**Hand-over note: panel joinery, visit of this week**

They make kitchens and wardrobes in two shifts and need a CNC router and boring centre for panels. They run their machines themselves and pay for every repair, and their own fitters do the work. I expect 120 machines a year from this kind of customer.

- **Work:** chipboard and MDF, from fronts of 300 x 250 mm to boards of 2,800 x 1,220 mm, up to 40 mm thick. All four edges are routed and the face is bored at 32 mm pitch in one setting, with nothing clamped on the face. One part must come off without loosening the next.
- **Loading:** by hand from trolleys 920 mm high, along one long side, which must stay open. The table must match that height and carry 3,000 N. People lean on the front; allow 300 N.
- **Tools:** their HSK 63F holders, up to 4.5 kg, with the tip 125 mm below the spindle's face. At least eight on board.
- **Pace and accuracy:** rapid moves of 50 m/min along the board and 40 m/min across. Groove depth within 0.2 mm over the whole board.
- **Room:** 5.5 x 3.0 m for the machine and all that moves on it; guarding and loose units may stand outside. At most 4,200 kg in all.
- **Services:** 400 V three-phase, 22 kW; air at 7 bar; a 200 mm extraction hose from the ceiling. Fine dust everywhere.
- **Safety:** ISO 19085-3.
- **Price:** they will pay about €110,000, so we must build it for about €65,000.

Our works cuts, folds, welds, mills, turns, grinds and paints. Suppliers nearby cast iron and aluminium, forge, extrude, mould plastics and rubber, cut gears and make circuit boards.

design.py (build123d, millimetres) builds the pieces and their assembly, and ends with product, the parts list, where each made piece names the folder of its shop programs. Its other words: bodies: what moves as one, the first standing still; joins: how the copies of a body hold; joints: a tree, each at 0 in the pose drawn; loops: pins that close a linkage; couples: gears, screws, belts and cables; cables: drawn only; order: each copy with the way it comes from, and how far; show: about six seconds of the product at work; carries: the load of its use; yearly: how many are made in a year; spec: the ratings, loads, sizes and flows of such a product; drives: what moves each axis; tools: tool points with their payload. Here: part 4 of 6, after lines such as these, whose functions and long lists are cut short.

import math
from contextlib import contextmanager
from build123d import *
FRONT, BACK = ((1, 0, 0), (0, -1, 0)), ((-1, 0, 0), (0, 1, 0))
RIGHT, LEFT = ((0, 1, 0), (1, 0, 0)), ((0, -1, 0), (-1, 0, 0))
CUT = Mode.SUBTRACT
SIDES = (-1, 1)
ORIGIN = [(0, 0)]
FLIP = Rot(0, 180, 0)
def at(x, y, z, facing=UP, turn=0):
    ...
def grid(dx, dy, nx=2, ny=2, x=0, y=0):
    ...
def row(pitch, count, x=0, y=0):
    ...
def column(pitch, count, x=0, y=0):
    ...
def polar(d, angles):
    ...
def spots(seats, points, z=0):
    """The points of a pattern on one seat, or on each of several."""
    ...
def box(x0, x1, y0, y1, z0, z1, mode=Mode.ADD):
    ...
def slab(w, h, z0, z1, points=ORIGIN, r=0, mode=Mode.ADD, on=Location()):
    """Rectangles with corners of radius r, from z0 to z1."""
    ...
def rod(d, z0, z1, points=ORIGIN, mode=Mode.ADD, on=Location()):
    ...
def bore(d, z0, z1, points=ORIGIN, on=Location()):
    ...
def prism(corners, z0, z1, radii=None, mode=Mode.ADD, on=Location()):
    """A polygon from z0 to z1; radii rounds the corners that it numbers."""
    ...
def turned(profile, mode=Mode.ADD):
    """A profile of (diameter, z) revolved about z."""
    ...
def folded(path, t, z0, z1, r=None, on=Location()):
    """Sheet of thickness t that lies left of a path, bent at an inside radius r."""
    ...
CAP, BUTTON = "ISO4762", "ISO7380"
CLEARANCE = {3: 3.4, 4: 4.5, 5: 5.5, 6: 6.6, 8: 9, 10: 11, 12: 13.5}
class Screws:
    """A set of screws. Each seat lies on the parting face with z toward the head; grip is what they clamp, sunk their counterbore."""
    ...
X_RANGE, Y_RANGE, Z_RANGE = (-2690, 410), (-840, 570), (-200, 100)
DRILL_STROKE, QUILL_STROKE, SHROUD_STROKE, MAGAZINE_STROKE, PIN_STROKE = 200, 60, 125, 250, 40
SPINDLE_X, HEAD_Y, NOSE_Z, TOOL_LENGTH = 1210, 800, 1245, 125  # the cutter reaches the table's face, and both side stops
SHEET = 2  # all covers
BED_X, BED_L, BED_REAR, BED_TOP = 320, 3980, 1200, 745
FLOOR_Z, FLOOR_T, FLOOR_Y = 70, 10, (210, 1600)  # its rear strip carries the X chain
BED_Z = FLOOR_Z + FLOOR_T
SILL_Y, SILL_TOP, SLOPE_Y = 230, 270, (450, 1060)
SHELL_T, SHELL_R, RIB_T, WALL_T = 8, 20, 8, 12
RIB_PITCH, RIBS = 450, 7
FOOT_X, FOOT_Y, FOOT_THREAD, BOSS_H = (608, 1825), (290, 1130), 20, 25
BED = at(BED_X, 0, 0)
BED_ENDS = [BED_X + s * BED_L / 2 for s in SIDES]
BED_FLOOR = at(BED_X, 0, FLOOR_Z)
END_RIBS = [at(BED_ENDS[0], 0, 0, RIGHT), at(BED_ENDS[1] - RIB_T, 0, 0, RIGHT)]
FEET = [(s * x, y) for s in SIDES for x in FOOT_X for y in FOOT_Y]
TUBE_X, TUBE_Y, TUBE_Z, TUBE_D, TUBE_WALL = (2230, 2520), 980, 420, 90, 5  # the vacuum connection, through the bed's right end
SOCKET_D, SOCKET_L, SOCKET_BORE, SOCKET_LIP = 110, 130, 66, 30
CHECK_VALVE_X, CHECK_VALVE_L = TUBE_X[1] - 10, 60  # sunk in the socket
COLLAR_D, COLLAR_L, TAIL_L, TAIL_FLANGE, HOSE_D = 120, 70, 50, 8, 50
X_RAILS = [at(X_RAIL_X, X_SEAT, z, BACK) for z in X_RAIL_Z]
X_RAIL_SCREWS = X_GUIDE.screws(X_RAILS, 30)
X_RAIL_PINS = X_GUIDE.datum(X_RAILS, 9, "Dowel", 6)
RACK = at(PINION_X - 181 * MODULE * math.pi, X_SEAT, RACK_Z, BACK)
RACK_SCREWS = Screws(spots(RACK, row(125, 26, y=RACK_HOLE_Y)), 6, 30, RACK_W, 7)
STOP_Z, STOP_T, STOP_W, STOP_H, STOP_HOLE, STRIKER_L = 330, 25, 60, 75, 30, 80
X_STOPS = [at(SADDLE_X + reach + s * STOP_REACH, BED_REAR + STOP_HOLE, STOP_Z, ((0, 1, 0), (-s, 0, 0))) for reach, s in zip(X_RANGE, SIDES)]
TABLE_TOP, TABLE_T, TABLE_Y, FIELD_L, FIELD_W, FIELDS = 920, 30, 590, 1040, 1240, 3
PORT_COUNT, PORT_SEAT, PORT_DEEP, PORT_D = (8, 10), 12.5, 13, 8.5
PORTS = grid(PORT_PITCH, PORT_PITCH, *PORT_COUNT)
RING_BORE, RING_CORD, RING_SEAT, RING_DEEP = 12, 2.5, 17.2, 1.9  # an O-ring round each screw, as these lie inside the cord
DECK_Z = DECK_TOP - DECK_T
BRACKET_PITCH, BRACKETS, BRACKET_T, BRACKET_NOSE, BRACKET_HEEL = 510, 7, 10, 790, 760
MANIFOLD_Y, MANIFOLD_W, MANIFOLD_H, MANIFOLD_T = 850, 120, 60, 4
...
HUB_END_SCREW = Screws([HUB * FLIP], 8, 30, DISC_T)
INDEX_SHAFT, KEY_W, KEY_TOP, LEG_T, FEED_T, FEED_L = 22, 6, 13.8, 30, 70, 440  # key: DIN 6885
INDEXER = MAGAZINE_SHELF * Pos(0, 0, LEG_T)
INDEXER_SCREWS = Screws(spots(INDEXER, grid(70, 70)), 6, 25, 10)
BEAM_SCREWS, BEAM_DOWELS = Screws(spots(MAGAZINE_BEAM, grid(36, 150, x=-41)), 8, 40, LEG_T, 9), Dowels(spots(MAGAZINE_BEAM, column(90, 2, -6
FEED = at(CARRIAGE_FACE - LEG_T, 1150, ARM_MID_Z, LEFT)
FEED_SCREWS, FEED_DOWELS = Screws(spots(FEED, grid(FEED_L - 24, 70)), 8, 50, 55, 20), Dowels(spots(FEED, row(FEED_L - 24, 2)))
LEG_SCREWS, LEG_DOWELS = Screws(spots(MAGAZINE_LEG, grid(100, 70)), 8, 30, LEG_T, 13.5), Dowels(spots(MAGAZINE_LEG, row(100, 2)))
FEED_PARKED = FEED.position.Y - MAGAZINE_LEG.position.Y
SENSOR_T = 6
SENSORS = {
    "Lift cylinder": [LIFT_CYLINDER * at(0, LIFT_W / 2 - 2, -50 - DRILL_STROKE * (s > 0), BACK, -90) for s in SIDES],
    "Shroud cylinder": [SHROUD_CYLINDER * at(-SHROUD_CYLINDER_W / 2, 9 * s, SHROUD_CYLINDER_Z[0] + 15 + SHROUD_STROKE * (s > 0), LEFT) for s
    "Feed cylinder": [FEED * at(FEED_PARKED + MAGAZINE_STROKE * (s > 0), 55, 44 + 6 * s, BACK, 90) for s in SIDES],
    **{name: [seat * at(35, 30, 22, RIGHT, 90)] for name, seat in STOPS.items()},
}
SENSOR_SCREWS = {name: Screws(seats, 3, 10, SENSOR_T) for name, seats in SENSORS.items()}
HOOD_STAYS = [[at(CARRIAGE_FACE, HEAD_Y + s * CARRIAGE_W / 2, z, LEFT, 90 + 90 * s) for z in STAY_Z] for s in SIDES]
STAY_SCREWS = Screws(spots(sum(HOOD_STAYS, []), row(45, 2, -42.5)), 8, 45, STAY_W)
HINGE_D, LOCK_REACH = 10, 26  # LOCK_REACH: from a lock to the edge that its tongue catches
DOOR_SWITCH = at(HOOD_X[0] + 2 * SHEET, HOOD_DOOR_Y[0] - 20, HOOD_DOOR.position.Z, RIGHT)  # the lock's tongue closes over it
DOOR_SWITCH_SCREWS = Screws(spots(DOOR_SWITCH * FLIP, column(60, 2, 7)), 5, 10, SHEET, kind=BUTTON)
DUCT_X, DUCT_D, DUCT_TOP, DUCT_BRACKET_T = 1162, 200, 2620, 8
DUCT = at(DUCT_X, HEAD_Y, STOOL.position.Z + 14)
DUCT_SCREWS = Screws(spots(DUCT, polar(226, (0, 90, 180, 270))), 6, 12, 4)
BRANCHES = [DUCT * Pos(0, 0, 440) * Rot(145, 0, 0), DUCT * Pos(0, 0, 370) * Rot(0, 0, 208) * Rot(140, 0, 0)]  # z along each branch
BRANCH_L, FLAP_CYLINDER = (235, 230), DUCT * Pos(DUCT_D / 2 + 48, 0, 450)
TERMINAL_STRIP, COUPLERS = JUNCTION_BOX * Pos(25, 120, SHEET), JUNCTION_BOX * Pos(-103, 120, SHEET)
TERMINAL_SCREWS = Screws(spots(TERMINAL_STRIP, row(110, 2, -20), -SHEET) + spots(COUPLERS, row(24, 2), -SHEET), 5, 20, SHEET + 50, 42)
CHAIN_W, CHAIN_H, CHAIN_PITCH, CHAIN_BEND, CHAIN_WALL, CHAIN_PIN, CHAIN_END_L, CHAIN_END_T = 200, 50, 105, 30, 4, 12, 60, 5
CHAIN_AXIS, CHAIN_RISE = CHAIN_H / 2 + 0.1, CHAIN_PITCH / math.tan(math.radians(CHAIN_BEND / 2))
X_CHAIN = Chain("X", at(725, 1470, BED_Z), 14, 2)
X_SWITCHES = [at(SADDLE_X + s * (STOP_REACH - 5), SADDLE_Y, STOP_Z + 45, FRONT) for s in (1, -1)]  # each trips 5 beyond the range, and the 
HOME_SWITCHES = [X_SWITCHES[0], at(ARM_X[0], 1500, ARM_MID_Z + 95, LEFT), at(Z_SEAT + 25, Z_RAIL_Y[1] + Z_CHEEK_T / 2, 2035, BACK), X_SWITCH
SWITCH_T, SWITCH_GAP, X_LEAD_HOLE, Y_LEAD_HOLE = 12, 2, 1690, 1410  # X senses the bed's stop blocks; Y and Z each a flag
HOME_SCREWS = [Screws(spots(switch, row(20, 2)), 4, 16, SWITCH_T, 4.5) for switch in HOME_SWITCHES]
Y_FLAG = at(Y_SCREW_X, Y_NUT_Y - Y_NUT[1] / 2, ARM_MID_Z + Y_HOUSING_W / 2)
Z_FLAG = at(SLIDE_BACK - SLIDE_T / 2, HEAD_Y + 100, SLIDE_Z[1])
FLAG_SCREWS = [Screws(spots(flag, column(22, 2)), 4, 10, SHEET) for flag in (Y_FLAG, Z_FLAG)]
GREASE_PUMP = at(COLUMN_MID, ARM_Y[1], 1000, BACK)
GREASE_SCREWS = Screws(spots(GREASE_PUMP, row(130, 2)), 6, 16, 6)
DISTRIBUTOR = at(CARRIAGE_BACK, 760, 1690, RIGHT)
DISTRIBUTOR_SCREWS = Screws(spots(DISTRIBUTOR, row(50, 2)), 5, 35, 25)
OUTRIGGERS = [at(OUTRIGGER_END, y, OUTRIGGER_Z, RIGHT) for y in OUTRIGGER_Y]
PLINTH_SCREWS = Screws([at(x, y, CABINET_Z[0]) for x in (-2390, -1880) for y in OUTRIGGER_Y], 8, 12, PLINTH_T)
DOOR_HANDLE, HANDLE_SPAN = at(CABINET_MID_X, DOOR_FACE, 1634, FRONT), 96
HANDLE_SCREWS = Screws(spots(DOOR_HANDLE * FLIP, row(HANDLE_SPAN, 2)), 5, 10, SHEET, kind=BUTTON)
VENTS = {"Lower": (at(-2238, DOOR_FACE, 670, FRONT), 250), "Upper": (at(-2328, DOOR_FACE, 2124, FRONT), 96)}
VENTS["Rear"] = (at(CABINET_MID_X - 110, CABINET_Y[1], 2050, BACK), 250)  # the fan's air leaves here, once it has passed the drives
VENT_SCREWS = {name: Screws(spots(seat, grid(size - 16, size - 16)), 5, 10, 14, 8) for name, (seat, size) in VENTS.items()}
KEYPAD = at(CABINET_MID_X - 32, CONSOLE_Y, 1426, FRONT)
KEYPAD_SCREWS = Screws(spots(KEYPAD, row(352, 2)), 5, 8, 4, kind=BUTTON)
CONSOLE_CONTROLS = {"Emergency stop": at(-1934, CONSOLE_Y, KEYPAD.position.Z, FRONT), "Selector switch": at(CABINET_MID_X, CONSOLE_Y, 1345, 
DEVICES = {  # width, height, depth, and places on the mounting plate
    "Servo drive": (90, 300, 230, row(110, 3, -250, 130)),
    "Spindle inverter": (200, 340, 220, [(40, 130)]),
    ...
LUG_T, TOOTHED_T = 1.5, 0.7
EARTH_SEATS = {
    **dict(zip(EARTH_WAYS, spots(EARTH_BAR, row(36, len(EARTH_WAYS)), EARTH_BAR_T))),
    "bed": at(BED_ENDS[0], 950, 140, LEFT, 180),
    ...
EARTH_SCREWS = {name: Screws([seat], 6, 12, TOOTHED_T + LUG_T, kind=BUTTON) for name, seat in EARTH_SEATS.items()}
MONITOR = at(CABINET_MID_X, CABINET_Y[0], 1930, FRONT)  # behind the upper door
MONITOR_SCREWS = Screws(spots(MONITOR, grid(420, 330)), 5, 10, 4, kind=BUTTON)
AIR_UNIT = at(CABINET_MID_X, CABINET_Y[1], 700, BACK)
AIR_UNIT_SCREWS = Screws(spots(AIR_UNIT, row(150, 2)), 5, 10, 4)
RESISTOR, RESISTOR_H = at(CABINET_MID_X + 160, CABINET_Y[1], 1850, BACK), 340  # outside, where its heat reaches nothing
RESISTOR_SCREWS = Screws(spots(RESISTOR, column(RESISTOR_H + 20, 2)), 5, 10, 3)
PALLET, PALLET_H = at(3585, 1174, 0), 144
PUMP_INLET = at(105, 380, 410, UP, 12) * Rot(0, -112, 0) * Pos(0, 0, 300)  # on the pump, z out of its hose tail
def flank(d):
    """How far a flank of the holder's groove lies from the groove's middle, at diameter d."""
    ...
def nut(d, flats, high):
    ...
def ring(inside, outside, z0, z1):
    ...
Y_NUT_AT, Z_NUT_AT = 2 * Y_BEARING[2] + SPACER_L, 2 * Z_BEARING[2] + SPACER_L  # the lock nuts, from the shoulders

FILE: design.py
def make_z_lock_nut():
    return nut(Z_BEARING[0], 30, LOCK_NUT_L)


def make_y_buffer_ring():
    return ring(Y_SCREW_D, 54, 0, RING_L)


def make_z_buffer_ring():
    return ring(Z_SCREW_D, 38, 0, RING_L)


def make_z_coupling():
    with BuildPart() as coupling:
        rod(COUPLING_D, 0, COUPLING_L)
        add(ring(COUPLING_D - 10, COUPLING_D, 22, COUPLING_L - 22), mode=CUT)  # the bellows
        bore(17, 0, 27)
        bore(SMALL_SERVO[3], 27, COUPLING_L)
        COUPLING_CLAMPS.slit(COUPLING, 22)
    return coupling.part


def on_belt(s, out):
    """The point that lies s along the belt from the top of the large pulley, and `out` beyond its pitch line."""
    for r, x, start, wrap, way in ((PULLEY_R[1], BELT_CENTRES, math.pi / 2 - BELT_SLANT, math.pi - 2 * BELT_SLANT, 1), (PULLEY_R[0], 0, BELT_SLANT - math.pi / 2, math.pi + 2 * BELT_SLANT, -1)):
        s -= BELT_RUN
        if s < r * wrap or way < 0:
            angle, short = start - max(s, 0) / r, min(s, 0)
            return (x + (r + out) * math.cos(angle) + short * math.sin(angle), (r + out) * math.sin(angle) - short * math.cos(angle))
        s -= r * wrap


def make_timing_belt():
    tooth = [(-1.4, -0.57), (-0.7, -2.5), (0.7, -2.5), (1.4, -0.57)]
    with BuildPart() as belt:
        prism([on_belt(k * BELT_PITCH, 1.2) for k in range(BELT_TEETH)][::-1], -BELT_W / 2, BELT_W / 2)
        prism([on_belt((k + 0.5) * BELT_PITCH + s, out) for k in range(BELT_TEETH) for s, out in tooth][::-1], -BELT_W / 2, BELT_W / 2, mode=CUT)
    return belt.part

def pulley(k, shaft):
    r, face = PULLEY_R[k], BELT_W / 2 + 1
    groove = [(-1.8, -0.6), (-1.0, -2.8), (1.0, -2.8), (1.8, -0.6)]
    first = math.pi / 2 - BELT_SLANT - (BELT_PITCH / 2 - k * BELT_RUN) / r
    with BuildPart() as wheel:
        prism([polar(2 * (r + out), [math.degrees(first + (n * BELT_PITCH + s) / r)])[0] for n in range(PULLEY_TEETH[k]) for s, out in groove], -face, face)
        for side in SIDES if k else ():  # the small one has the flanges
            rod(2 * r + 6, side * face, side * (face + 1.5))
        rod(48, face, face + HUB_L)
        bore(shaft, -face - 2, face + HUB_L)
        box(0, shaft / 2 + 2.8, -KEY_W / 2, KEY_W / 2, -face - 2, face + HUB_L, CUT)
        PULLEY_CLAMPS[k].slit(PULLEYS[k], HUB_L)
    return wheel.part


def make_screw_pulley():
    return pulley(0, 20)


def make_motor_pulley():
    return pulley(1, BIG_SERVO[3])


def make_home_switch():
    with BuildPart() as switch:
        slab(32, 40, 0, SWITCH_T, [(0, -10)], 2)
        HOME_SCREWS[0].clear(HOME_SWITCHES[0])
    return switch.part


def make_cylinder_switch():
    with BuildPart() as switch:
        slab(8, 26, 0, SENSOR_T, [(0, 8)], 1)
        bore(CLEARANCE[3], 0, SENSOR_T)
    return switch.part


def make_door_switch():
    with BuildPart() as switch:
        slab(40, 90, 0, 16.3, r=3)
        DOOR_SWITCH_SCREWS.tap(DOOR_SWITCH)
    return switch.part


def make_grease_pump():
    with BuildPart() as pump:
        slab(150, 90, 0, 6, r=6)
        slab(104, 90, 6, 115, r=8)
        rod(96, 45, 190, [(0, 62)], on=at(0, 0, 0, BACK))  # reservoir
        GREASE_SCREWS.clear(GREASE_PUMP)
    return pump.part


def make_grease_distributor():
    with BuildPart() as block:
        slab(70, 40, 0, DISTRIBUTOR_SCREWS.grip, r=2)
        DISTRIBUTOR_SCREWS.clear(DISTRIBUTOR)
    return block.part


def chain_link(inset):
    """Two side plates and two cross bars; the stops inside the plates are left off."""
    out = CHAIN_W / 2 - inset
    with BuildSketch(Plane.XZ.offset(out - CHAIN_WALL), Plane.XZ.offset(-out)) as plates:
        with Locations((CHAIN_PITCH / 2, 0)):
            SlotCenterToCenter(CHAIN_PITCH, CHAIN_H)
    extrude(plates.sketch, amount=CHAIN_WALL)
    for s in SIDES:
        slab(20, 2 * out - CHAIN_WALL, s * (CHAIN_H / 2 - 6), s * (CHAIN_H / 2 - 1), [(CHAIN_PITCH / 2, 0)])


def make_inner_chain_link():
    with BuildPart() as link:
        chain_link(CHAIN_WALL + 0.3)
        rod(CHAIN_PIN, CHAIN_W / 2 - CHAIN_WALL - 1, CHAIN_W / 2, ORIGIN, on=[at(x, 0, 0, f) for x in (0, CHAIN_PITCH) for f in (FRONT, BACK)])
    return link.part


def make_outer_chain_link():
    with BuildPart() as link:
        chain_link(0)
        bore(CHAIN_PIN + 0.3, -CHAIN_W, CHAIN_W, [(0, 0), (CHAIN_PITCH, 0)], at(0, 0, 0, FRONT))
    return link.part


def make_chain_end():
    with BuildPart() as end:
        prism([(-CHAIN_END_L, 0), (20, 0), (20, CHAIN_H), (-CHAIN_END_L, CHAIN_H)], -CHAIN_W / 2, CHAIN_W / 2, {1: 15, 2: 15}, on=at(0, 0, 0, FRONT))
        box(-CHAIN_END_L, 20, CHAIN_WALL - CHAIN_W / 2, CHAIN_W / 2 - CHAIN_WALL, CHAIN_END_T, CHAIN_H, CUT)
        box(30 - CHAIN_END_L, 20, CHAIN_WALL - CHAIN_W / 2, CHAIN_W / 2 - CHAIN_WALL, 0, CHAIN_H, CUT)
        bore(CHAIN_PIN + 0.3, -CHAIN_W, CHAIN_W, [(0, CHAIN_AXIS)], at(0, 0, 0, FRONT))
        X_CHAIN.screws[0].clear(X_CHAIN.ends[0])
    return end.part


def make_chain_cable_clamp():
    w = CHAIN_W / 2 - CHAIN_WALL
    with BuildPart() as clamp:  # its rubber jaws, which close on each cable, are left off
        box(-38, -30, -w, w, CHAIN_END_T, CHAIN_H - 8)
        box(-38, -30, 4 - w, w - 4, CHAIN_AXIS - 8.5, CHAIN_AXIS + 8.5, CUT)
    return clamp.part


# ================================================================ bought: on the head
def make_spindle():
    top = NOSE_L + SPINDLE_L
    with BuildPart() as case:
        rod(NOSE_D, 2, NOSE_L)
        slab(SPINDLE_W - 8, SPINDLE_W - 8, NOSE_L, NOSE_L + 15, r=30)
        slab(SPINDLE_W, SPINDLE_W, NOSE_L + 15, top, r=14)
        slab(SPINDLE_W + 6, SPINDLE_W + 6, top, top + 50, r=16)  # fan and release cylinder
        slab(FOOT_W, FOOT_L, 0, FOOT_T, on=SPINDLE.inverse() * SPINDLE_FOOT)
        box(0, 95, SPINDLE_W / 2, SPINDLE_W / 2 + 50, top - 30, top + 40)  # terminal box
        turned([(0, 0), (HSK_FLANGE + 0.4, 0), (HSK_FLANGE + 0.4, 40.2), (45.2, 40.2), (45.2, 229.8), (71, 229.8), (71, 470.2), (45.2, 470.2), (45.2, top), (0, top)], CUT)
        SPINDLE_SCREWS.clear(SPINDLE)
        SPINDLE_DOWELS.free(SPINDLE)
    return case.part


def make_spindle_shaft():
    with BuildPart() as shaft:
        turned([(HSK_SHANK, 0), (HSK_FLANGE, 0), (HSK_FLANGE, 40), (45, 40), (45, 230), (70, 230), (70, 470), (45, 470), (45, 540), (0, 540), (0, HSK_SHANK_L + 2), (HSK_SHANK - 2.7, HSK_SHANK_L + 2)])
    return shaft.part


def make_tool_holder():
    half = [(HSK_FLANGE, flank(HSK_FLANGE)), (HSK_APEX + HSK_ROOT_W / math.tan(HSK_FLANK), HSK_ROOT_W / 2), (HSK_GROOVE, HSK_ROOT_W / 2)]
    groove = [(d, z - HSK_GROOVE_Z) for d, z in half] + [(d, -z - HSK_GROOVE_Z) for d, z in half[::-1]]
    with BuildPart() as holder:  # with its collet nut and a 16 cutter
        turned([(0, HSK_SHANK_L), (HSK_SHANK - HSK_SHANK_L / 10, HSK_SHANK_L), (HSK_SHANK, 0), (HSK_FLANGE, 0), *groove, (HSK_FLANGE, -26), (42, -26), (42, -50), (50, -50), (50, -72), (16, -72), (16, -TOOL_LENGTH), (0, -TOOL_LENGTH)])
    return holder.part


def make_drill_gear_case():
    high = GEAR_CASE_Z[1] - GEAR_CASE_Z[0]
    with BuildPart() as case:
        slab(GEAR_CASE_W, GEAR_CASE_DEEP, 0, high, r=6)
        prism([polar(128 if k % 4 < 2 else 110, [4.5 * k])[0] for k in range(80)], high, high + 215, on=Pos(35, 0, 0))  # finned motor
        rod(136, high + 215, high + 280, [(35, 0)])
        bore(QUILL_D + 0.2, 0, 45, QUILLS)
        bore(QUILL_D + 4.2, 45, 45 + QUILL_STROKE + 15, QUILLS)
        GEAR_CASE_SCREWS.clear(GEAR_CASE)
    return case.part


def make_drill_dust_hood():
    with BuildPart() as hood:
        slab(-2 * DRILL_PORT[0] - GEAR_CASE_W, GEAR_CASE_DEEP, 0, 200, [DRILL_PORT], 6)
        rod(DRILL_HOSE_D, 200, 260, [DRILL_PORT])
        bore(DRILL_HOSE_D - 4, 0, 260, [DRILL_PORT])
    return hood.part


def make_drill_quill():
    top = 45 + QUILL_STROKE
    with BuildPart() as quill:  # piston, chuck and an 8 dowel bit
        turned([(0, -80), (8, -76), (8, -22), (18, -22), (18, 0), (QUILL_D, 0), (QUILL_D, top), (QUILL_D + 4, top), (QUILL_D + 4, top + 15), (0, top + 15)])
    return quill.part


def make_lift_cylinder():
    sides = [(0, z) for z in LIFT_CAPS]
    with BuildPart() as body:
        slab(LIFT_W - 4, LIFT_W - 4, -LIFT_L, 0, r=9)
        for z in LIFT_CAPS:
            slab(LIFT_W, LIFT_W, z - 17, z + 17, r=6)
        rod(30, 0, LIFT_W / 2 + 35, sides, on=at(0, 0, 0, RIGHT))  # end locks: a spring pushes a bolt behind the piston, and air draws it back
        rod(20, LIFT_PORT, 0, sides, on=at(0, 0, 0, RIGHT))  # pilot check valves, which trap the air if a tube comes off in mid stroke
        rod(LIFT_SPIGOT, 0, GUIDE_T)
        bore(LIFT_BORE + 0.2, -60 - DRILL_STROKE, -35)
        bore(20.2, -35, GUIDE_T)
        LIFT_SCREWS.tap(LIFT_CYLINDER)
        SENSOR_SCREWS["Lift cylinder"].tap(LIFT_CYLINDER)
    return body.part


def make_lift_cylinder_rod():
    with BuildPart() as piston:
        rod(LIFT_BORE, -60 - DRILL_STROKE, -35 - DRILL_STROKE)
        rod(20, -35 - DRILL_STROKE, ROD_SHOULDER)
        rod(12, ROD_SHOULDER, ROD_SHOULDER + ROD_THREAD_L)
    return piston.part


def make_shroud_cylinder():
    foot, top = SHROUD_CYLINDER_Z
    with BuildPart() as body:
        slab(SHROUD_CYLINDER_W, SHROUD_CYLINDER_T, foot, top, r=3)
        bore(16.2, foot, top, row(64, 2))
        bore(12.2, foot, foot + 20)
        bore(20.2, foot + 20, foot + 30 + SHROUD_STROKE)
        SHROUD_CYLINDER_SCREWS.clear(SHROUD_CYLINDER)
        SENSOR_SCREWS["Shroud cylinder"].tap(SHROUD_CYLINDER)
    return body.part


def make_shroud_cylinder_plate():
    with BuildPart() as plate:
        slab(SHROUD_CYLINDER_W, SHROUD_CYLINDER_T - 4, 0, 10, r=3)
        rod(16, 10, SHROUD_STROKE + 130, row(64, 2))
        rod(12, 10, SHROUD_STROKE + 34)
        rod(20, SHROUD_STROKE + 34, SHROUD_STROKE + 44)
        SHROUD_SCREWS.tap(SHROUD_CYLINDER)
    return plate.part


def make_shroud_brush():
    l, w = SHROUD_L - 2 * SHEET, SHROUD_W - 2 * SHEET
    with BuildPart() as brush:
        slab(l, w, 22, SHROUD_H, r=14)
        slab(l - 4, w - 4, SHROUD_H, BRUSH_L, r=12)
        slab(l - 16, w - 16, 22, BRUSH_L, r=6, mode=CUT)
        BRUSH_SCREWS.tap(SHROUD)
    return brush.part


def make_feed_cylinder():
    with BuildPart() as body:
        slab(FEED_L, 110, 0, 55)
        slab(MAGAZINE_STROKE + 120, 32.2, 12, 44.2, [(FEED_PARKED + MAGAZINE_STROKE / 2, 0)], mode=CUT)
        slab(MAGAZINE_STROKE + 120, 10.2, 44.2, 55, [(FEED_PARKED + MAGAZINE_STROKE / 2, 0)], mode=CUT)
        slab(14, 30, 55, FEED_T - 2, row(FEED_L - 14, 2))
        for s in SIDES:  # a damped stop screw at each end; the front one is set until the fork lies on the spindle's axis, and locked
            rod(10, FEED_PARKED + MAGAZINE_STROKE * (s > 0) + s * 70.1, s * (FEED_L / 2 + 4), [(0, 62)], on=at(0, 0, 0, RIGHT))
        FEED_SCREWS.clear(FEED)
        FEED_DOWELS.free(FEED)
        SENSOR_SCREWS["Feed cylinder"].tap(FEED)
    return body.part


def make_feed_cylinder_carriage():
    with BuildPart() as carriage:
        for l, w, z0, z1 in ((120, 32, 12.1, 44.1), (120, 10, 44.1, 55.1), (140, 110, 55.1, FEED_T)):
            slab(l, w, z0, z1, [(FEED_PARKED, 0)])
        LEG_SCREWS.tap(FEED)
        LEG_DOWELS.tight(FEED)
    return carriage.part


def make_index_drive_motor():
    with BuildPart() as case:
        slab(90, 90, 0, 10, r=6)
        rod(60, -6, 0)
        rod(72, 10, 110)
        slab(60, 60, 110, 230, r=6)
        bore(INDEX_SHAFT + 0.2, -6, 20)
        bore(50.2, 19.9, 40.1)
        INDEXER_SCREWS.clear(INDEXER)
    return case.part


def make_index_shaft():
    end = HUB.position.Z - INDEXER.position.Z
    with BuildPart() as shaft:
        rod(INDEX_SHAFT, end + 0.5, 20)
        rod(30, end + HUB_H, -6.2)
        rod(50, 20, 40)
        box(0, KEY_TOP - 0.3, -KEY_W / 2, KEY_W / 2, end + 6, end + HUB_H - 6)
        HUB_END_SCREW.tap(INDEXER)
    return shaft.part


def make_dust_duct():
    high, sizes = DUCT_TOP - DUCT.position.Z, (DRILL_HOSE_D, SHROUD_HOSE_D)
    with BuildPart() as duct:
        rod(250, 0, 4)
        rod(DUCT_D, 4, high)
        rod(DUCT_D + 16, high - 10, high)
        for branch, d, length in zip(BRANCHES, sizes, BRANCH_L):
            rod(d, 0, length, on=DUCT.inverse() * branch)
            rod(d + 8, length - 14, length, on=DUCT.inverse() * branch)  # hose clamp
        flap = DUCT.inverse() * FLAP_CYLINDER  # the flap's cylinder, on its bracket, and its lever
        slab(40, 80, -170, -10, [(-38, 0)], on=flap)
        rod(36, -140, 0, on=flap)
        rod(12, -205, -140, on=flap)
        slab(64, 16, -215, -205, [(-24, 0)], on=flap)
        bore(DUCT_D - 3, 4, high)
        for branch, d, length in zip(BRANCHES, sizes, BRANCH_L):
            bore(d - 3, 0, length, on=DUCT.inverse() * branch)
        DUCT_SCREWS.clear(DUCT)
    return duct.part


def make_valve_island():
    with BuildPart() as island:
        slab(206, 90, 0, 8, r=3)
        slab(170, 90, 8, 35)
        slab(9.5, 80, 35, 65, row(10.5, 16))
        slab(32, 26, 35, 100, [(15, 32)])  # the plug for the quills' eleven tubes
        bore(CLEARANCE[5], 0, 8, row(190, 2))
    return island.part


def make_terminal_strip():
    with BuildPart() as strip:
        slab(180, 40, 0, 50)
        slab(1, 40, 44, 50, row(10, 17), mode=CUT)
        TERMINAL_SCREWS.clear(TERMINAL_STRIP)
    return strip.part


def make_coupler_block():
    with BuildPart() as block:
        slab(66, 40, 0, 50, r=3)
        TERMINAL_SCREWS.clear(COUPLERS)
    return block.part


def make_check_valve():
    outside = SOCKET_BORE - 0.3
    with BuildPart() as valve:  # takes the hose, and keeps air from flowing back when the pump stops; its lip seal and flap are left off
        turned([(HOSE_D, 0), (outside, 0), (outside, CHECK_VALVE_L - 1), (outside - 2, CHECK_VALVE_L), (HOSE_D, CHECK_VALVE_L)])
    return valve.part


def make_hose_cap():
    with BuildPart() as cap:  # shuts the left valve's first inlet, as the link feeds its second
        turned([(0, 0), (HOSE_D, 0), (HOSE_D, -25), (HOSE_D + 6, -25), (HOSE_D + 6, 3), (0, 3)])
    return cap.part


def make_vacuum_valve():
    with BuildPart() as valve:  # origin: at the root of the hose tail; its collar clamps the tail, and seals on it behind the slit
        rod(HOSE_D + 26, TAIL_FLANGE + 2, TAIL_L)
        slab(VACUUM_VALVE_W, VACUUM_VALVE_W, TAIL_L, VACUUM_VALVE_L - 40, r=10)
        box(VACUUM_VALVE_W / 2, VACUUM_VALVE_W, -25, 25, 62, 112)  # coil and vacuum switch
        rod(HOSE_D, -45, 0, on=VACUUM_LINK)
        bore(HOSE_D - 8, -45, 0, on=VACUUM_LINK)  # its way to the first inlet is left off
        rod(HOSE_D, VACUUM_VALVE_L - 40, VACUUM_VALVE_L)
        bore(HOSE_D, 0, TAIL_L)
        bore(HOSE_D - 8, 0, VACUUM_VALVE_L)
        VACUUM_CLAMPS[0].slit(MANIFOLD_TAILS[0], 20)
    return valve.part


def make_reference_stop():
    with BuildPart() as stop:
        slab(70, 118, 0, 44, [(0, 59)], 4)
        bore(20.2, 50, 60 + PIN_STROKE, on=FENCE_PIN)
        bore(PIN_D + 0.2, 50, 118, on=FENCE_PIN)
        FENCE_SCREWS["stop 1"].clear(STOPS["stop 1"])
        SENSOR_SCREWS["stop 1"].tap(STOPS["stop 1"])
    return stop.part


def make_reference_pin():
    with BuildPart() as pin:
        turned([(0, 50), (20, 50), (20, 60), (PIN_D, 60), (PIN_D, 145), (PIN_D - 2, 146), (0, 146)])
    return pin.part


# ================================================================ bought: controls and cabinet
def operator(head):
    """What shows of a 22 mm panel device, and its threaded neck."""
    turned([(0, -13), (22, -13), (22, 0), (29.5, 0), *head, (0, head[-1][1])])


def make_emergency_stop():
    with BuildPart() as button:
        operator([(29.5, 11), (20, 11), (20, 20), (40, 20), (40, 33), (28, 39)])
    return button.part


def make_push_button():
    with BuildPart() as button:
        operator([(29.5, 11), (23, 11), (23, 15)])
    return button.part


def make_selector_switch():
    with BuildPart() as switch:
        operator([(29.5, 11)])
        slab(7, 26, 11, 27, r=2)
    return switch.part


def make_air_coupling():
    with BuildPart() as coupling:
        operator([(29.5, 6), (20, 6), (20, 16), (25, 16), (25, 38)])
        bore(8, -13, 38)
    return coupling.part


def make_isolator_handle():
    with BuildPart() as handle:
        operator([(29.5, 2)])
        slab(66, 66, 0, 8, r=5)
        slab(14, 58, 8, 36, r=4)
    return handle.part


def switch_block(w, h, deep):
    with BuildPart() as block:
        rod(29, -8, 0)
        slab(w, h, -deep, -8, r=2)
        bore(22, -13, 0)
    return block.part


def make_contact_block():
    return switch_block(30, 38, 45)


def make_isolator():
    return switch_block(70, 80, 90)


def make_lock_housing():
    with BuildPart() as housing:
        turned([(12.2, -20.5), (22, -20.5), (22, 0), (28, 0), (26, 5), (18.2, 5), (18.2, -4), (12.2, -4)])
    return housing.part


def make_lock_insert():
    with BuildPart() as insert:
        turned([(0, -20.5), (12, -20.5), (12, -4), (18, -4), (18, 1), (0, 1)])
        slab(7, 7, 1, 5)
        slab(8, 6.5, -23.2, -20.5, r=1)  # the flats that turn the tongue
        bore(5, -23.2, -10)
    return insert.part


def make_lock_tongue():
    with BuildPart() as tongue:
        slab(LOCK_REACH + 20, 19, -3, 0, [(LOCK_REACH / 2, 0)], 6)
        slab(8.1, 6.6, -3, 0, r=1, mode=CUT)
    return tongue.part


def make_hinge_pin():
    with BuildPart() as half:
        turned([(0, -40), (HINGE_D, -32), (HINGE_D, 0), (6, 0), (6, 22), (0, 22)])
    return half.part


def make_hinge_sleeve():
    with BuildPart() as half:
        turned([(0, 40), (HINGE_D, 32), (HINGE_D, 0), (6.1, 0), (6.1, 24), (0, 24)])
    return half.part


def vent(name, deep, turn=0):
    seat, size = VENTS[name]
    with BuildPart() as filter_:
        slab(size, size, 0, 14, r=6)
        slab(size - 32, size - 32, -deep, 0, r=4)
        slab(size - 40, 8, -deep, 14, column(13, (size - 36) // 13), mode=CUT, on=Rot(0, 0, turn))  # louvres; the mat behind them is left off
        VENT_SCREWS[name].clear(seat)
    return filter_.part


def make_filter_fan():
    return vent("Lower", 90, 90)


def make_outlet_filter():
    return vent("Upper", 10)


def make_rear_filter():
    return vent("Rear", 20)


def make_door_handle():
    w = HANDLE_SPAN / 2
    with BuildPart() as handle:
        folded([(w + 6, 0), (w + 6, 34), (-w - 6, 34), (-w - 6, 0)], 12, -6, 6, 5, at(0, 0, 0, FRONT))
        HANDLE_SCREWS.tap(DOOR_HANDLE)
    return handle.part


def make_brake_resistor():
    with BuildPart() as housing:
        slab(110, RESISTOR_H + 40, 0, 3, r=3)
        slab(110, RESISTOR_H, 3, 100, r=3)
        slab(80, 6, 90, 100, column(14, 18, y=30), mode=CUT)
        RESISTOR_SCREWS.clear(RESISTOR)
    return housing.part


def make_keypad():
    with BuildPart() as keypad:
        slab(440, 66, 0, 4, [(35, 0)], 3)
        bore(31, 0, 4, on=KEYPAD.inverse() * CONSOLE_CONTROLS["Emergency stop"])
        slab(328, 48, -30, 0, r=4)
        slab(20, 20, 4, 7, grid(26, 26, 3, 2, -125), 3)
        KEYPAD_SCREWS.clear(KEYPAD)
    return keypad.part


def make_panel_computer():
    with BuildPart() as computer:
        slab(440, 350, 0, 4, r=6)
        slab(386, 296, -70, 0, r=8)
        slab(340, 270, 3, 4, mode=CUT)
        MONITOR_SCREWS.clear(MONITOR)
    return computer.part


def make_air_service_unit():
    with BuildPart() as unit:
        slab(170, 50, 0, 4, r=4)
        slab(120, 60, 4, 70, r=5)
        rod(44, -140, 70, row(60, 2, y=38), on=at(0, 0, 0, BACK))  # filter and regulator
        rod(12, 70, 95)  # plug for the shop's air hose
        AIR_UNIT_SCREWS.clear(AIR_UNIT)
    return unit.part


def device(name):
    w, h, deep, _ = DEVICES[name]
    with BuildPart() as unit:
        slab(w, h + 40, 0, 3, r=3)
        slab(w, h, 3, deep, r=3)
        slab(w - 10, 20, deep - 22, deep, column(h - 20, 2), mode=CUT)  # terminal wells
        slab(w - 16, 4, deep - 2, deep, column(10, 4), mode=CUT)
        bore(CLEARANCE[5], 0, 3, column(h + 20, 2))
    return unit.part


# ================================================================ bought: pump and pallet
def make_vacuum_pump():
    axis, across, face = at(0, 330, 235, RIGHT), at(105, 0, 410, BACK), at(0, 0, 0, FRONT)
    with BuildPart() as pump:
        box(0, 500, 150, 520, 0, 330)
        slab(385, 295, -150, 0, [(157, 147.5)], 14, on=face)  # filter and valve cover
        slab(385, 10, -6, 0, column(24, 11, 157, 147.5), mode=CUT, on=face)
        box(350, 505, 5, 150, 50, 310)  # air outlet
        slab(120, 200, -9, -5, [(430, 185)], 10, CUT, face)
        slab(11, 196, -45, -9, row(17, 7, 430, 185), mode=CUT, on=face)  # its grille
        slab(4, 301, -150, 0, [(-12, 147.5)], mode=CUT, on=face * Pos(0, 0, 146))  # seam of the filter lid
        slab(85, 70, 295, 305, [(60, 70)], 4)  # boss for the gauge
        slab(10, 70, 304, 310, row(22, 6, 430, 100), mode=CUT)
        slab(340, 90, 0, 50, column(480, 2, 520, 290))  # feet
        prism([(-180, -200), (180, -200), (180, 20), (90, 105), (-90, 105), (-180, 20)], -70, 0, {k: 25 for k in range(6)}, on=axis)  # end cover
        prism([(-130, -160), (130, -160), (130, 0), (65, 65), (-65, 65), (-130, 0)], -95, -70, {k: 20 for k in range(6)}, on=axis)
        rod(300, 500, 690, on=axis)  # coupling housing
        rod(44, 590, 670, polar(300, CORNERS), on=axis)  # lugs for the motor's bolts
        rod(350, 670, 700, on=axis)
        prism([polar(330 if k % 4 < 2 else 285, [3 * k])[0] for k in range(120)], 700, 1020, on=axis)  # finned motor
        rod(365, 1020, 1180, on=axis)
        fillet(pump.edges().filter_by(GeomType.CIRCLE).sort_by(Axis.X)[-1], 55)
        slab(150, 110, 160, 290, [(820, 520)], 8)  # terminal box
        slab(410, 90, -280, -140, [(440, 360)], 18, on=face)  # silencer
        slab(440, 170, -535, -425, [(420, 410)], 18, on=face)
        rod(205, 220, 520, on=across)  # inlet filter
        rod(120, 212, 220, on=across)
        rod(217, 235, 255, on=across)  # rim of its lid
        rod(12, 226, 235, polar(204, CORNERS), on=across)
        rod(80, -260, -50, on=PUMP_INLET)
        for z in (-200, -170, -80):  # union, and the nut of the hose tail
            rod(94, z, z + 20, on=PUMP_INLET)
        rod(HOSE_D, -50, 0, on=PUMP_INLET)
    return pump.part


def make_pallet():
    with BuildPart() as pallet:  # EN 13698-1
        for y, w in ((-350, 100), (0, 145), (350, 100)):
            slab(1200, w, 0, 22, [(0, y)])
            slab(145, w, 22, 100, row(527.5, 3, y=y))
        slab(145, 800, 100, 122, row(527.5, 3))
        slab(1200, 145, 122, PALLET_H, column(327.5, 3))
        slab(1200, 100, 122, PALLET_H, column(327.5, 2))
    return pallet.part


# ================================================================ where each copy lies, what moves with it, and the order of assembly
places, bodies, joins, order, screw_sizes = {}, {"bed": []}, [], [], {}
open_steps, open_body = [order], ["bed"]
PX, NX, PY, NY, PZ, NZ = (1, 0, 0), (-1, 0, 0), (0, 1, 0), (0, -1, 0), (0, 0, 1), (0, 0, -1)


def lay(name, seats, body=None, **held):
    """Gives a piece a copy on each seat, and joins each to the copies named (weld=..., press=...)."""
    names = []
    for seat in seats if isinstance(seats, list) else [seats]:
        places.setdefault(name, []).append(seat)
        names.append(f"{name}-{len(places[name])}")
    bodies.setdefault(body or open_body[-1], []).extend(names)
    joins.extend([copy, other, how] for copy in names for how, others in held.items() for other in others)
    return names


def step(names, way, travel):
    open_steps[-1].append({"put": names, **({"path": way} if isinstance(way, list) else {"from": [round(v, 4) for v in way], "travel": travel})})


def put(name, seats, way=None, travel=300, body=None, apart=True, **held):
    """Lays the copies and brings them in, along their own z if no way is given; one at a time if they touch each other."""
    seats = seats if isinstance(seats, list) else [seats]
    names, steps = lay(name, seats, body, **held), {}
    for copy, seat in zip(names, seats):
        steps.setdefault((str(way or [round(v, 4) + 0 for v in Plane(seat).z_dir]), apart or copy), (way or Plane(seat).z_dir, []))[1].append(copy)
    for direction, copies in steps.values():
        step(copies, direction, travel)
    return names


def put_unit(seat, parts, way=None, travel=300):
    """The parts of one bought unit, each on its body, in one step."""
    names = [lay(name, seat, body)[0] for name, body in parts.items()]
    step(names, way or Plane(seat).z_dir, travel)
    return names


def fasten(*sets, way=None, body=None):
    for screws in sets:
        screw_sizes[screws.name] = (screws.kind, screws.d, screws.length)
        put(screws.name, spots(screws.seats, ORIGIN, screws.grip - screws.sunk), way, screws.length + screws.sunk + 2, body)


@contextmanager
def on(body):
    open_body.append(body)
    yield
    open_body.pop()


@contextmanager
def aside(name, way, travel=400):
    """What is built on the bench first, and then brought in as one."""
    open_steps.append([])
    yield
    steps = open_steps.pop()
    open_steps[-1].append({"group": name, "steps": steps})
    step(["@" + name], way, travel)


def put_sheet(name, seat, nuts, t, way=None, travel=300, **held):
    """A sheet of thickness t with its clinch nuts, pressed in behind these seats."""
    with aside(name, way or Plane(seat).z_dir, travel):
        sheet = put(name, seat, **held)
        clinch("Clinch nut", nuts, t, sheet)
    return sheet


def clinch(name, seats, t, sheet):
    put(name, [seat * Pos(0, 0, -t) * FLIP for seat in seats], travel=8, press=sheet)


def earth(name, travel=40):
    put("Toothed washer", EARTH_SEATS[name], travel=travel)
    put("Earth lug", EARTH_SEATS[name] * Pos(0, 0, TOOTHED_T), travel=travel)
    fasten(EARTH_SCREWS[name])


def back(seat):
    return -Plane(seat).z_dir


def pin(dowels, hosts):
    """Presses a set's dowels into these copies, as many into each."""
    each = len(dowels.seats) // len(hosts)
    for k, host in enumerate(hosts):
        put(dowels.name, spots(dowels.seats[k * each:(k + 1) * each], ORIGIN, -dowels.sunk), travel=dowels.length + 2, press=[host])


def fit_switches(cylinder):
    put("Cylinder switch", SENSORS[cylinder], travel=20)
    fasten(SENSOR_SCREWS[cylinder])


def fit_lock(name, seat):
    put_unit(seat, {"Lock housing": f"{name} door", "Lock insert": f"{name} lock"})
    put("Panel nut", seat * Pos(0, 0, -SHEET) * FLIP)


def fit_tongue(name, seat, way):
    with on(f"{name} lock"):
        put("Lock tongue", seat * Pos(0, 0, -20.5), way)
        fasten(Screws([seat * Pos(0, 0, -20.5) * FLIP], 5, 10, 3, kind=BUTTON), way=way)


def fit_controls(controls, way=None):
    for name, seats in controls.items():
        put(name, seats, travel=60)
        for seat in seats if isinstance(seats, list) else [seats]:
            behind = seat * Pos(0, 0, -SHEET)
            put("Panel nut", behind * FLIP, travel=20) if name == "Air coupling" else put("Contact block", behind, way or back(seat), 20)


# Every screw on the column and head, and each lock nut, goes in with medium thread locker.
# ---- the bed, MIG welded, annealed and straightened; its three strips are then ground in one clamping, and drilled in line.
floor = put("Bed floor", BED_FLOOR)
put("Foot boss", spots(BED_FLOOR, FEET, FLOOR_T), weld=floor)
ribs = put("Bed rib", [at(x - RIB_T / 2, 0, 0, RIGHT) for x, _ in row(RIB_PITCH, RIBS, BED_X)], PZ, 700, weld=floor)
ends = put("Left bed end", END_RIBS[0], PZ, 700, weld=floor) + put("Right bed end", END_RIBS[1], PZ, 700, weld=floor)
for k, tube in enumerate(put("Outrigger", OUTRIGGERS, NX, 700, weld=ends[:1] + ribs[:1])):
    put("Outrigger pad", PLINTH_SCREWS.seats[k::2], weld=[tube])
wall = put("Bed wall", at(BED_X, BED_REAR - WALL_T, BED_Z, BACK), PY, 500, weld=floor + ribs + ends)
shells = put("Left bed shell", BED, PZ, 700, weld=floor + wall + ends[:1])
shells += put("Right bed shell", BED, PZ, 700, weld=floor + wall + ends[1:] + shells)
strips = put("Rail strip", X_RAILS, travel=450, weld=wall)
put("Rack strip", RACK, travel=450, weld=wall)
put("Stop block", X_STOPS, PY, 450, weld=wall)
BRACKET_SEATS = [at(x - BRACKET_T / 2, 0, 0, RIGHT) for x, _ in row(BRACKET_PITCH, BRACKETS)]
brackets = []
for k, seat in enumerate(BRACKET_SEATS):
    brackets += put("Table bracket" if 1 < k < BRACKETS - 1 else "End bracket", seat, PZ, 450, weld=[shells[seat.position.X > BED_X]])
with aside("deck", PZ):
    manifold = put("Manifold", at(MANIFOLD_X, MANIFOLD_Y, DECK_Z - MANIFOLD_H))
    tails = put("Hose tail", MANIFOLD_TAILS, weld=manifold)
    divider = put("Manifold divider", DIVIDER, PZ, weld=manifold)
    deck = put("Deck", DECK, weld=manifold + divider)
joins += [[deck[0], bracket, "weld"] for bracket in brackets] + [[manifold[0], brackets[k], "weld"] for k in (1, -1)]
put("Front bar", FRONT_BAR, weld=deck + brackets)
with aside("vacuum tube", PX, 900):
    tube = put("Vacuum tube", at(TUBE_X[0], TUBE_Y, TUBE_Z, RIGHT))
    put("Hose tail", at(TUBE_X[0], TUBE_Y, TUBE_Z, LEFT), weld=tube)
put("Tube collar", at(BED_ENDS[1], TUBE_Y, TUBE_Z, RIGHT), weld=ends[1:] + tube)
put("Vacuum socket", at(TUBE_X[1], TUBE_Y, TUBE_Z, RIGHT), weld=tube)
for shell, s in zip(shells, SIDES):
    stay = put("Post stay", at(BED_X + s * PROP_X, SILL_Y, PROP_Z[0] + PROP_STAY_H / 2, FRONT), weld=[shell])
    put("Middle post", PROPS[s > 0], NY, weld=stay)
put("Levelling foot", spots(BED_FLOOR, FEET), NZ, 80)
for y, way in zip(FOOT_Y, ([[0, 0, 36], [0, -200, 0]], [[0, 0, 130], [0, 200, 0]])):  # through the sill's pockets, and the rear wall's hand holes
    put("Foot nut", spots(BED_FLOOR, [foot for foot in FEET if foot[1] == y], FLOOR_T + BOSS_H), way)

# ---- table, on the painted bed
put("Check valve", at(CHECK_VALVE_X, TUBE_Y, TUBE_Z, LEFT), PX, glue=["Vacuum socket-1"])

for seat, tail, clamp in zip(MANIFOLD_TAILS, tails, VACUUM_CLAMPS):
    put("Vacuum valve", seat, [[0, 0, TAIL_FLANGE - TAIL_L], [0, -1000, 0]], clamp=[tail])
    fasten(clamp, way=[[0, -600, 0], [0, 0, -100], [0, -500, 0]])
put("Hose cap", MANIFOLD_TAILS[0] * Pos(0, 0, VACUUM_VALVE_L), [[0, 0, -28], [0, -1000, 0]], clamp=["Vacuum valve-1"])
for k, seat in enumerate(TABLE_PLATES, 1):
    with aside(f"table field {k}", PZ):
        plate = put("Table plate", seat)
        put("Table seal", seat, NZ, 20)
        put("Screw seal", spots(seat, TABLE_HOLES, RING_DEEP / 2), NZ, 20)
        put("Stop seal", seat * Pos(*SIDE_STOP_HOLE, RING_DEEP / 2), NZ, 20)
        put("Port plug", spots(seat, PORTS[:-1], TABLE_T - PORT_DEEP), travel=25, rests=plate)  # the user opens the ports under his panel; one in each plate is drawn open
fasten(TABLE_SCREWS)
for k, (name, seat) in enumerate(STOPS.items()):
    with aside(name, [[0, 0, -130], [0, -400, 0]] if k < len(SIDE_STOPS) else NY):
        step(lay("Reference stop", seat) + lay("Reference pin", seat * FENCE_PIN, name), NY, 300)
        fit_switches(name)
    fasten(FENCE_SCREWS[name])

# ---- X guides
pin(X_RAIL_PINS, strips)
put("X rail", X_RAILS, travel=450)
fasten(X_RAIL_SCREWS)
for seat, way in zip(X_BLOCKS, [NX, PX] * 2):
    put("X block", seat, way, 3500 if way == NX else 700, "column")
put("Rack", RACK, travel=450)
fasten(RACK_SCREWS)
put("X buffer", [stop * Rot(0, 0, 90) for stop in X_STOPS], travel=110)  # a flat of each hexagon faces the wall
put("Buffer nut", [stop * Pos(0, 0, -STOP_T) * FLIP * Rot(0, 0, 90) for stop in X_STOPS], travel=80)

# ---- column and arm, one weldment, annealed and straightened; the saddle, and then both bars with the two pads, are ground in one clamping each, and drilled.
with on("column"):
    with aside("column and arm", PY, 2200):
        saddle = put("Saddle", SADDLE)
        sides = put("Column side", [at(x, SADDLE_BACK, 0, RIGHT) for x in (COLUMN_X[0], COLUMN_X[1] - PLATE_T)], PY, weld=saddle)
        put("Saddle rib", [at(COLUMN_X[0], SADDLE_BACK, z) for z in SADDLE_RIB_Z], PY, weld=saddle + sides[:1])
        foot = put("Column floor", at(COLUMN_MID, SADDLE_BACK, COLUMN_Z), PY, 400, weld=saddle + sides)
        front = put("Column front", at(COLUMN_MID, SADDLE_BACK, SADDLE_Z[1], FRONT), weld=saddle + sides)
        rear = put("Column back", COLUMN_BACK, weld=sides + foot)
        put("Chain bracket", X_CHAIN.bracket, PX, weld=sides[1:])
        with aside("arm", PZ):
            web = put("Arm web", ARM_WEB)
            flanges = put("Arm floor", at(ARM_MID_X, ARM_MID_Y, ARM_Z[0]), PX, weld=web)
            put("Arm rib", [at(ARM_MID_X, y, ARM_MID_Z, BACK) for y in ARM_RIB_Y], PX, weld=web + flanges)
            flanges += put("Arm roof", ARM_ROOF, PX, weld=web)
            outer = put("Arm side", at(ARM_X[1] - PLATE_T, ARM_MID_Y, ARM_MID_Z, RIGHT), weld=flanges)
            put("Arm nose", ARM_NOSE, weld=web + outer + flanges)
            tail = put("Arm tail", ARM_TAIL, weld=web + outer + flanges)
            bars = put("Rail bar", Y_RAILS, weld=web)
            put("Bearing pad", BEARING_PADS, weld=web)
            put("Lifting lug", LIFTING_LUG, PZ, weld=flanges[1:])
        joins += [[sides[0], web[0], "weld"], [sides[1], flanges[0], "weld"], [front[0], flanges[0], "weld"], [rear[0], tail[0], "weld"]]
        pin(SADDLE_PINS, saddle)
        put("Home switch", [HOME_SWITCHES[1], *X_SWITCHES], travel=40)
        put("Pinion guard", PINION_GUARD)
        put("Striker", STRIKER)
        fasten(*HOME_SCREWS[:2], HOME_SCREWS[3], PINION_GUARD_SCREWS, STRIKER_SCREWS)
        earth("column")
    fasten(X_BLOCK_SCREWS)
    put("Column hatch", HATCH)
    put("Grease pump", GREASE_PUMP)
    fasten(HATCH_SCREWS, GREASE_SCREWS)

    # ---- X drive
    with aside("X drive", PY):
        put_unit(REDUCER, {"X reducer": "column", "X reducer output": "X pinion", "X reducer input": "X rotor"})
        put("Pinion", REDUCER * Pos(0, 0, PINION_Z), NY, body="X pinion", press=["X reducer output-1"])
        put("X drive plate", X_DRIVE_PLATE, NY)
        fasten(REDUCER_SCREWS)
        put_unit(X_SERVO, {"X servo": "column", "X servo rotor": "X rotor"}, PY)
        fasten(X_SERVO_SCREWS)
        fasten(X_CLAMP, way=[[0, 0, 120]], body="X rotor")
    fasten(X_DRIVE_SCREWS)
    joins.append(["X servo rotor-1", "X reducer input-1", "clamp"])

    # ---- Y guides and drive
    pin(Y_RAIL_PINS, bars)
    pin(Y_END_DOWELS, web)
    put("Y rail", Y_RAILS)
    fasten(Y_RAIL_SCREWS)
    for seat, way in zip(Y_BLOCKS, [NY, PY] * 2):
        put("Y block", seat, way, 1100, "carriage")
    put("Arm cap", ARM_CAP)
    fasten(CAP_SCREWS)
    with aside("Y screw", NX):
        step(lay("Y ball screw", Y_ENDS[0], "Y screw") + lay("Y ball nut", Y_NUT_SEAT, "carriage"), NX, 100)
        with on("carriage"):
            put("Y nut housing", Y_NUT_SEAT, NY, 1100)
            put("Y flag", Y_FLAG)
            fasten(Y_NUT_SCREWS, FLAG_SCREWS[0])
        for end, housing in zip(Y_ENDS, Y_HOUSINGS):
            put("Y buffer ring", housing * Pos(0, 0, -LIP - RING_L - 1), body="Y screw", clamp=["Y ball screw-1"])
            put("Y bearing block", housing)
            for k in range(2):
                inner, _ = put_unit(end * Pos(0, 0, k * Y_BEARING[2]), {"Y bearing inner": "Y screw", "Y bearing outer": "column"})
                joins.append([inner, "Y ball screw-1", "press"])
            put("Y spacer", end * Pos(0, 0, 2 * Y_BEARING[2]), body="Y screw")
            put("Y lock nut", end * Pos(0, 0, Y_NUT_AT), body="Y screw")
        put("Thrust ring", Y_ENDS[1] * Pos(0, 0, 2 * Y_BEARING[2]))
        put("Bearing cover", Y_COVERS)
        fasten(Y_COVER_SCREWS)
        put("Pulley key", PULLEY_KEY, travel=40, body="Y screw")
    fasten(Y_END_SCREWS)
    with aside("Y motor", PY):
        put_unit(Y_MOTOR_PLATE, {"Y servo": "column", "Y servo rotor": "Y rotor"}, NY)
        put("Motor pulley", PULLEYS[1], PY, body="Y rotor", clamp=["Y servo rotor-1"])
        fasten(PULLEY_CLAMPS[1], body="Y rotor")
        put("Y motor plate", Y_MOTOR_PLATE)
        fasten(Y_SERVO_SCREWS)
    fasten(Y_PLATE_SCREWS)
    put("Belt shield", BELT_SHIELD)
    put("Screw pulley", PULLEYS[0], PY, body="Y screw", clamp=["Y ball screw-1"])
    fasten(PULLEY_CLAMPS[0], body="Y screw")
    open_steps[-1].append({"put": lay("Timing belt", Y_BELT), "in_place": "wound"})  # slipped over both pulleys, then tensioned by the motor plate
    put("Belt guard", BELT_GUARD)
    fasten(GUARD_SCREWS)

# ---- carriage and Z drive
with on("carriage"):
    with aside("carriage", NX):
        cheeks = put("Z cheek", Z_CHEEKS)
        pin(Z_CHEEK_DOWELS, cheeks)
        pin(Z_RAIL_PINS, cheeks)
        pin(BEAM_DOWELS, put("Carriage", CARRIAGE, PX))
        put("Grease distributor", DISTRIBUTOR)
        put("Hood stay", HOOD_STAYS[0], NY, 450)
        put("Hood stay", HOOD_STAYS[1], PY, 450)
        fasten(Z_CHEEK_SCREWS, DISTRIBUTOR_SCREWS, STAY_SCREWS)
        earth("carriage")
    fasten(Y_BLOCK_SCREWS, Y_HOUSING_SCREWS)
    put("Z rail", Z_RAILS)
    fasten(Z_RAIL_SCREWS)
    put("Z block", Z_BLOCKS[::2], PZ, 600, "slide")
    put("Z block", Z_BLOCKS[1::2], PZ, 400, "slide")
    with aside("Z screw", PZ, 850):
        step(lay("Z ball screw", Z_SHOULDER, "Z screw") + lay("Z ball nut", Z_NUT_SEAT, "slide"), NX, 100)
        with on("slide"):
            put("Z nut housing", Z_NUT_SEAT, NZ, 600)
            fasten(Z_NUT_SCREWS)
        put("Z buffer ring", Z_TOP * Pos(0, 0, -RING_L - 1), body="Z screw", clamp=["Z ball screw-1"])
        put("Z buffer ring", Z_NUT_SEAT * Pos(0, 0, Z_RANGE[0] - Z_NUT[1] - RING_L - 2), NZ, body="Z screw", clamp=["Z ball screw-1"])
        put("Z top plate", Z_TOP)
        for k in range(2):
            inner, _ = put_unit(Z_SHOULDER * Pos(0, 0, k * Z_BEARING[2]), {"Z bearing inner": "Z screw", "Z bearing outer": "carriage"})
            joins.append([inner, "Z ball screw-1", "press"])
        put("Z spacer", Z_SHOULDER * Pos(0, 0, 2 * Z_BEARING[2]), body="Z screw")
        put("Z lock nut", Z_SHOULDER * Pos(0, 0, Z_NUT_AT), body="Z screw")
        put("Z bearing cap", Z_CAP)
        fasten(Z_CAP_SCREWS)
        put("Motor stool", STOOL)
        fasten(STOOL_SCREWS)
    put("Z foot plate", Z_FOOT, travel=130)
    fasten(Z_TOP_SCREWS, Z_FOOT_SCREWS)
    inner, _ = put_unit(Z_SHOULDER * Pos(0, 0, -Z_THREAD_L) * FLIP, {"Floating bearing inner": "Z screw", "Floating bearing outer": "carriage"}, travel=150)
    put("Z coupling", COUPLING, body="Z screw", clamp=["Z ball screw-1"])
    put_unit(Z_SERVO, {"Z servo": "carriage", "Z servo rotor": "Z screw"}, PZ)
    fasten(Z_SERVO_SCREWS)
    fasten(COUPLING_CLAMPS, way=[[-90, 0, 0]], body="Z screw")
    put("Home switch", HOME_SWITCHES[2], travel=40)
    fasten(HOME_SCREWS[2])
    joins += [[inner, "Z ball screw-1", "press"], ["Z coupling-1", "Z servo rotor-1", "clamp"]]

# ---- Z slide, spindle, shroud and drill block
with on("slide"):
    with aside("Z slide", NX):
        slide = put("Z slide", SLIDE)
        put("Z flag", Z_FLAG)
        fasten(FLAG_SCREWS[1])
        earth("slide")
    fasten(Z_BLOCK_SCREWS, Z_HOUSING_SCREWS)
    pin(SPINDLE_CHEEK_DOWELS, slide)
    pin(GUIDE_DOWELS, slide)
    cheeks = put("Spindle cheek", SPINDLE_CHEEKS, NX)
    fasten(SPINDLE_CHEEK_SCREWS)
    pin(SPINDLE_DOWELS, cheeks)
    put_unit(SPINDLE, {"Spindle": "slide", "Spindle shaft": "spindle"}, NX)
    fasten(SPINDLE_SCREWS)
    with aside("drill guide", NY):
        pin(DRILL_RAIL_PINS, put("Drill guide plate", GUIDE_PLATE))
        put_unit(SHROUD_CYLINDER, {"Shroud cylinder": "slide", "Shroud cylinder plate": "shroud"}, PY)
        put("Drill rail", DRILL_RAILS)
        fasten(SHROUD_CYLINDER_SCREWS, DRILL_RAIL_SCREWS)
        fit_switches("Shroud cylinder")
    fasten(GUIDE_SCREWS)
    with on("shroud"):
        with aside("shroud", NZ, 200):
            shroud = put("Shroud", SHROUD)
            put("Shroud stub", SHROUD * Pos(*SHROUD_PORT, 0) * FLIP, weld=shroud)
            put("Shroud brush", SHROUD)
            fasten(BRUSH_SCREWS)
        fasten(SHROUD_SCREWS, way=[[0, 0, -180]])
    put("Tool holder", SPINDLE, NZ, 160, "spindle", clamp=["Spindle shaft-1"])  # by the spindle's sprung drawbar
    with on("drill block"):
        put("Drill rail block", DRILL_BLOCKS[::2], PZ, 500)
        put("Drill rail block", DRILL_BLOCKS[1::2], PZ, 250)
        put("Drill slide", DRILL_SLIDE)
        fasten(DRILL_BLOCK_SCREWS)
        quills = [lay("Drill quill", seat, f"drill {k}")[0] for k, seat in enumerate(spots(GEAR_CASE, QUILLS), 1)]
        step(lay("Drill gear case", GEAR_CASE) + lay("Drill dust hood", GEAR_CASE) + quills, NY, 300)
        fasten(GEAR_CASE_SCREWS)
    with aside("lift cylinder", PZ):
        put_unit(LIFT_CYLINDER, {"Lift cylinder": "slide", "Lift cylinder rod": "drill block"})
        put("Lift bracket", LIFT_BRACKET, NZ)
        fasten(LIFT_SCREWS)
        fit_switches("Lift cylinder")
    fasten(LIFT_BRACKET_SCREWS)
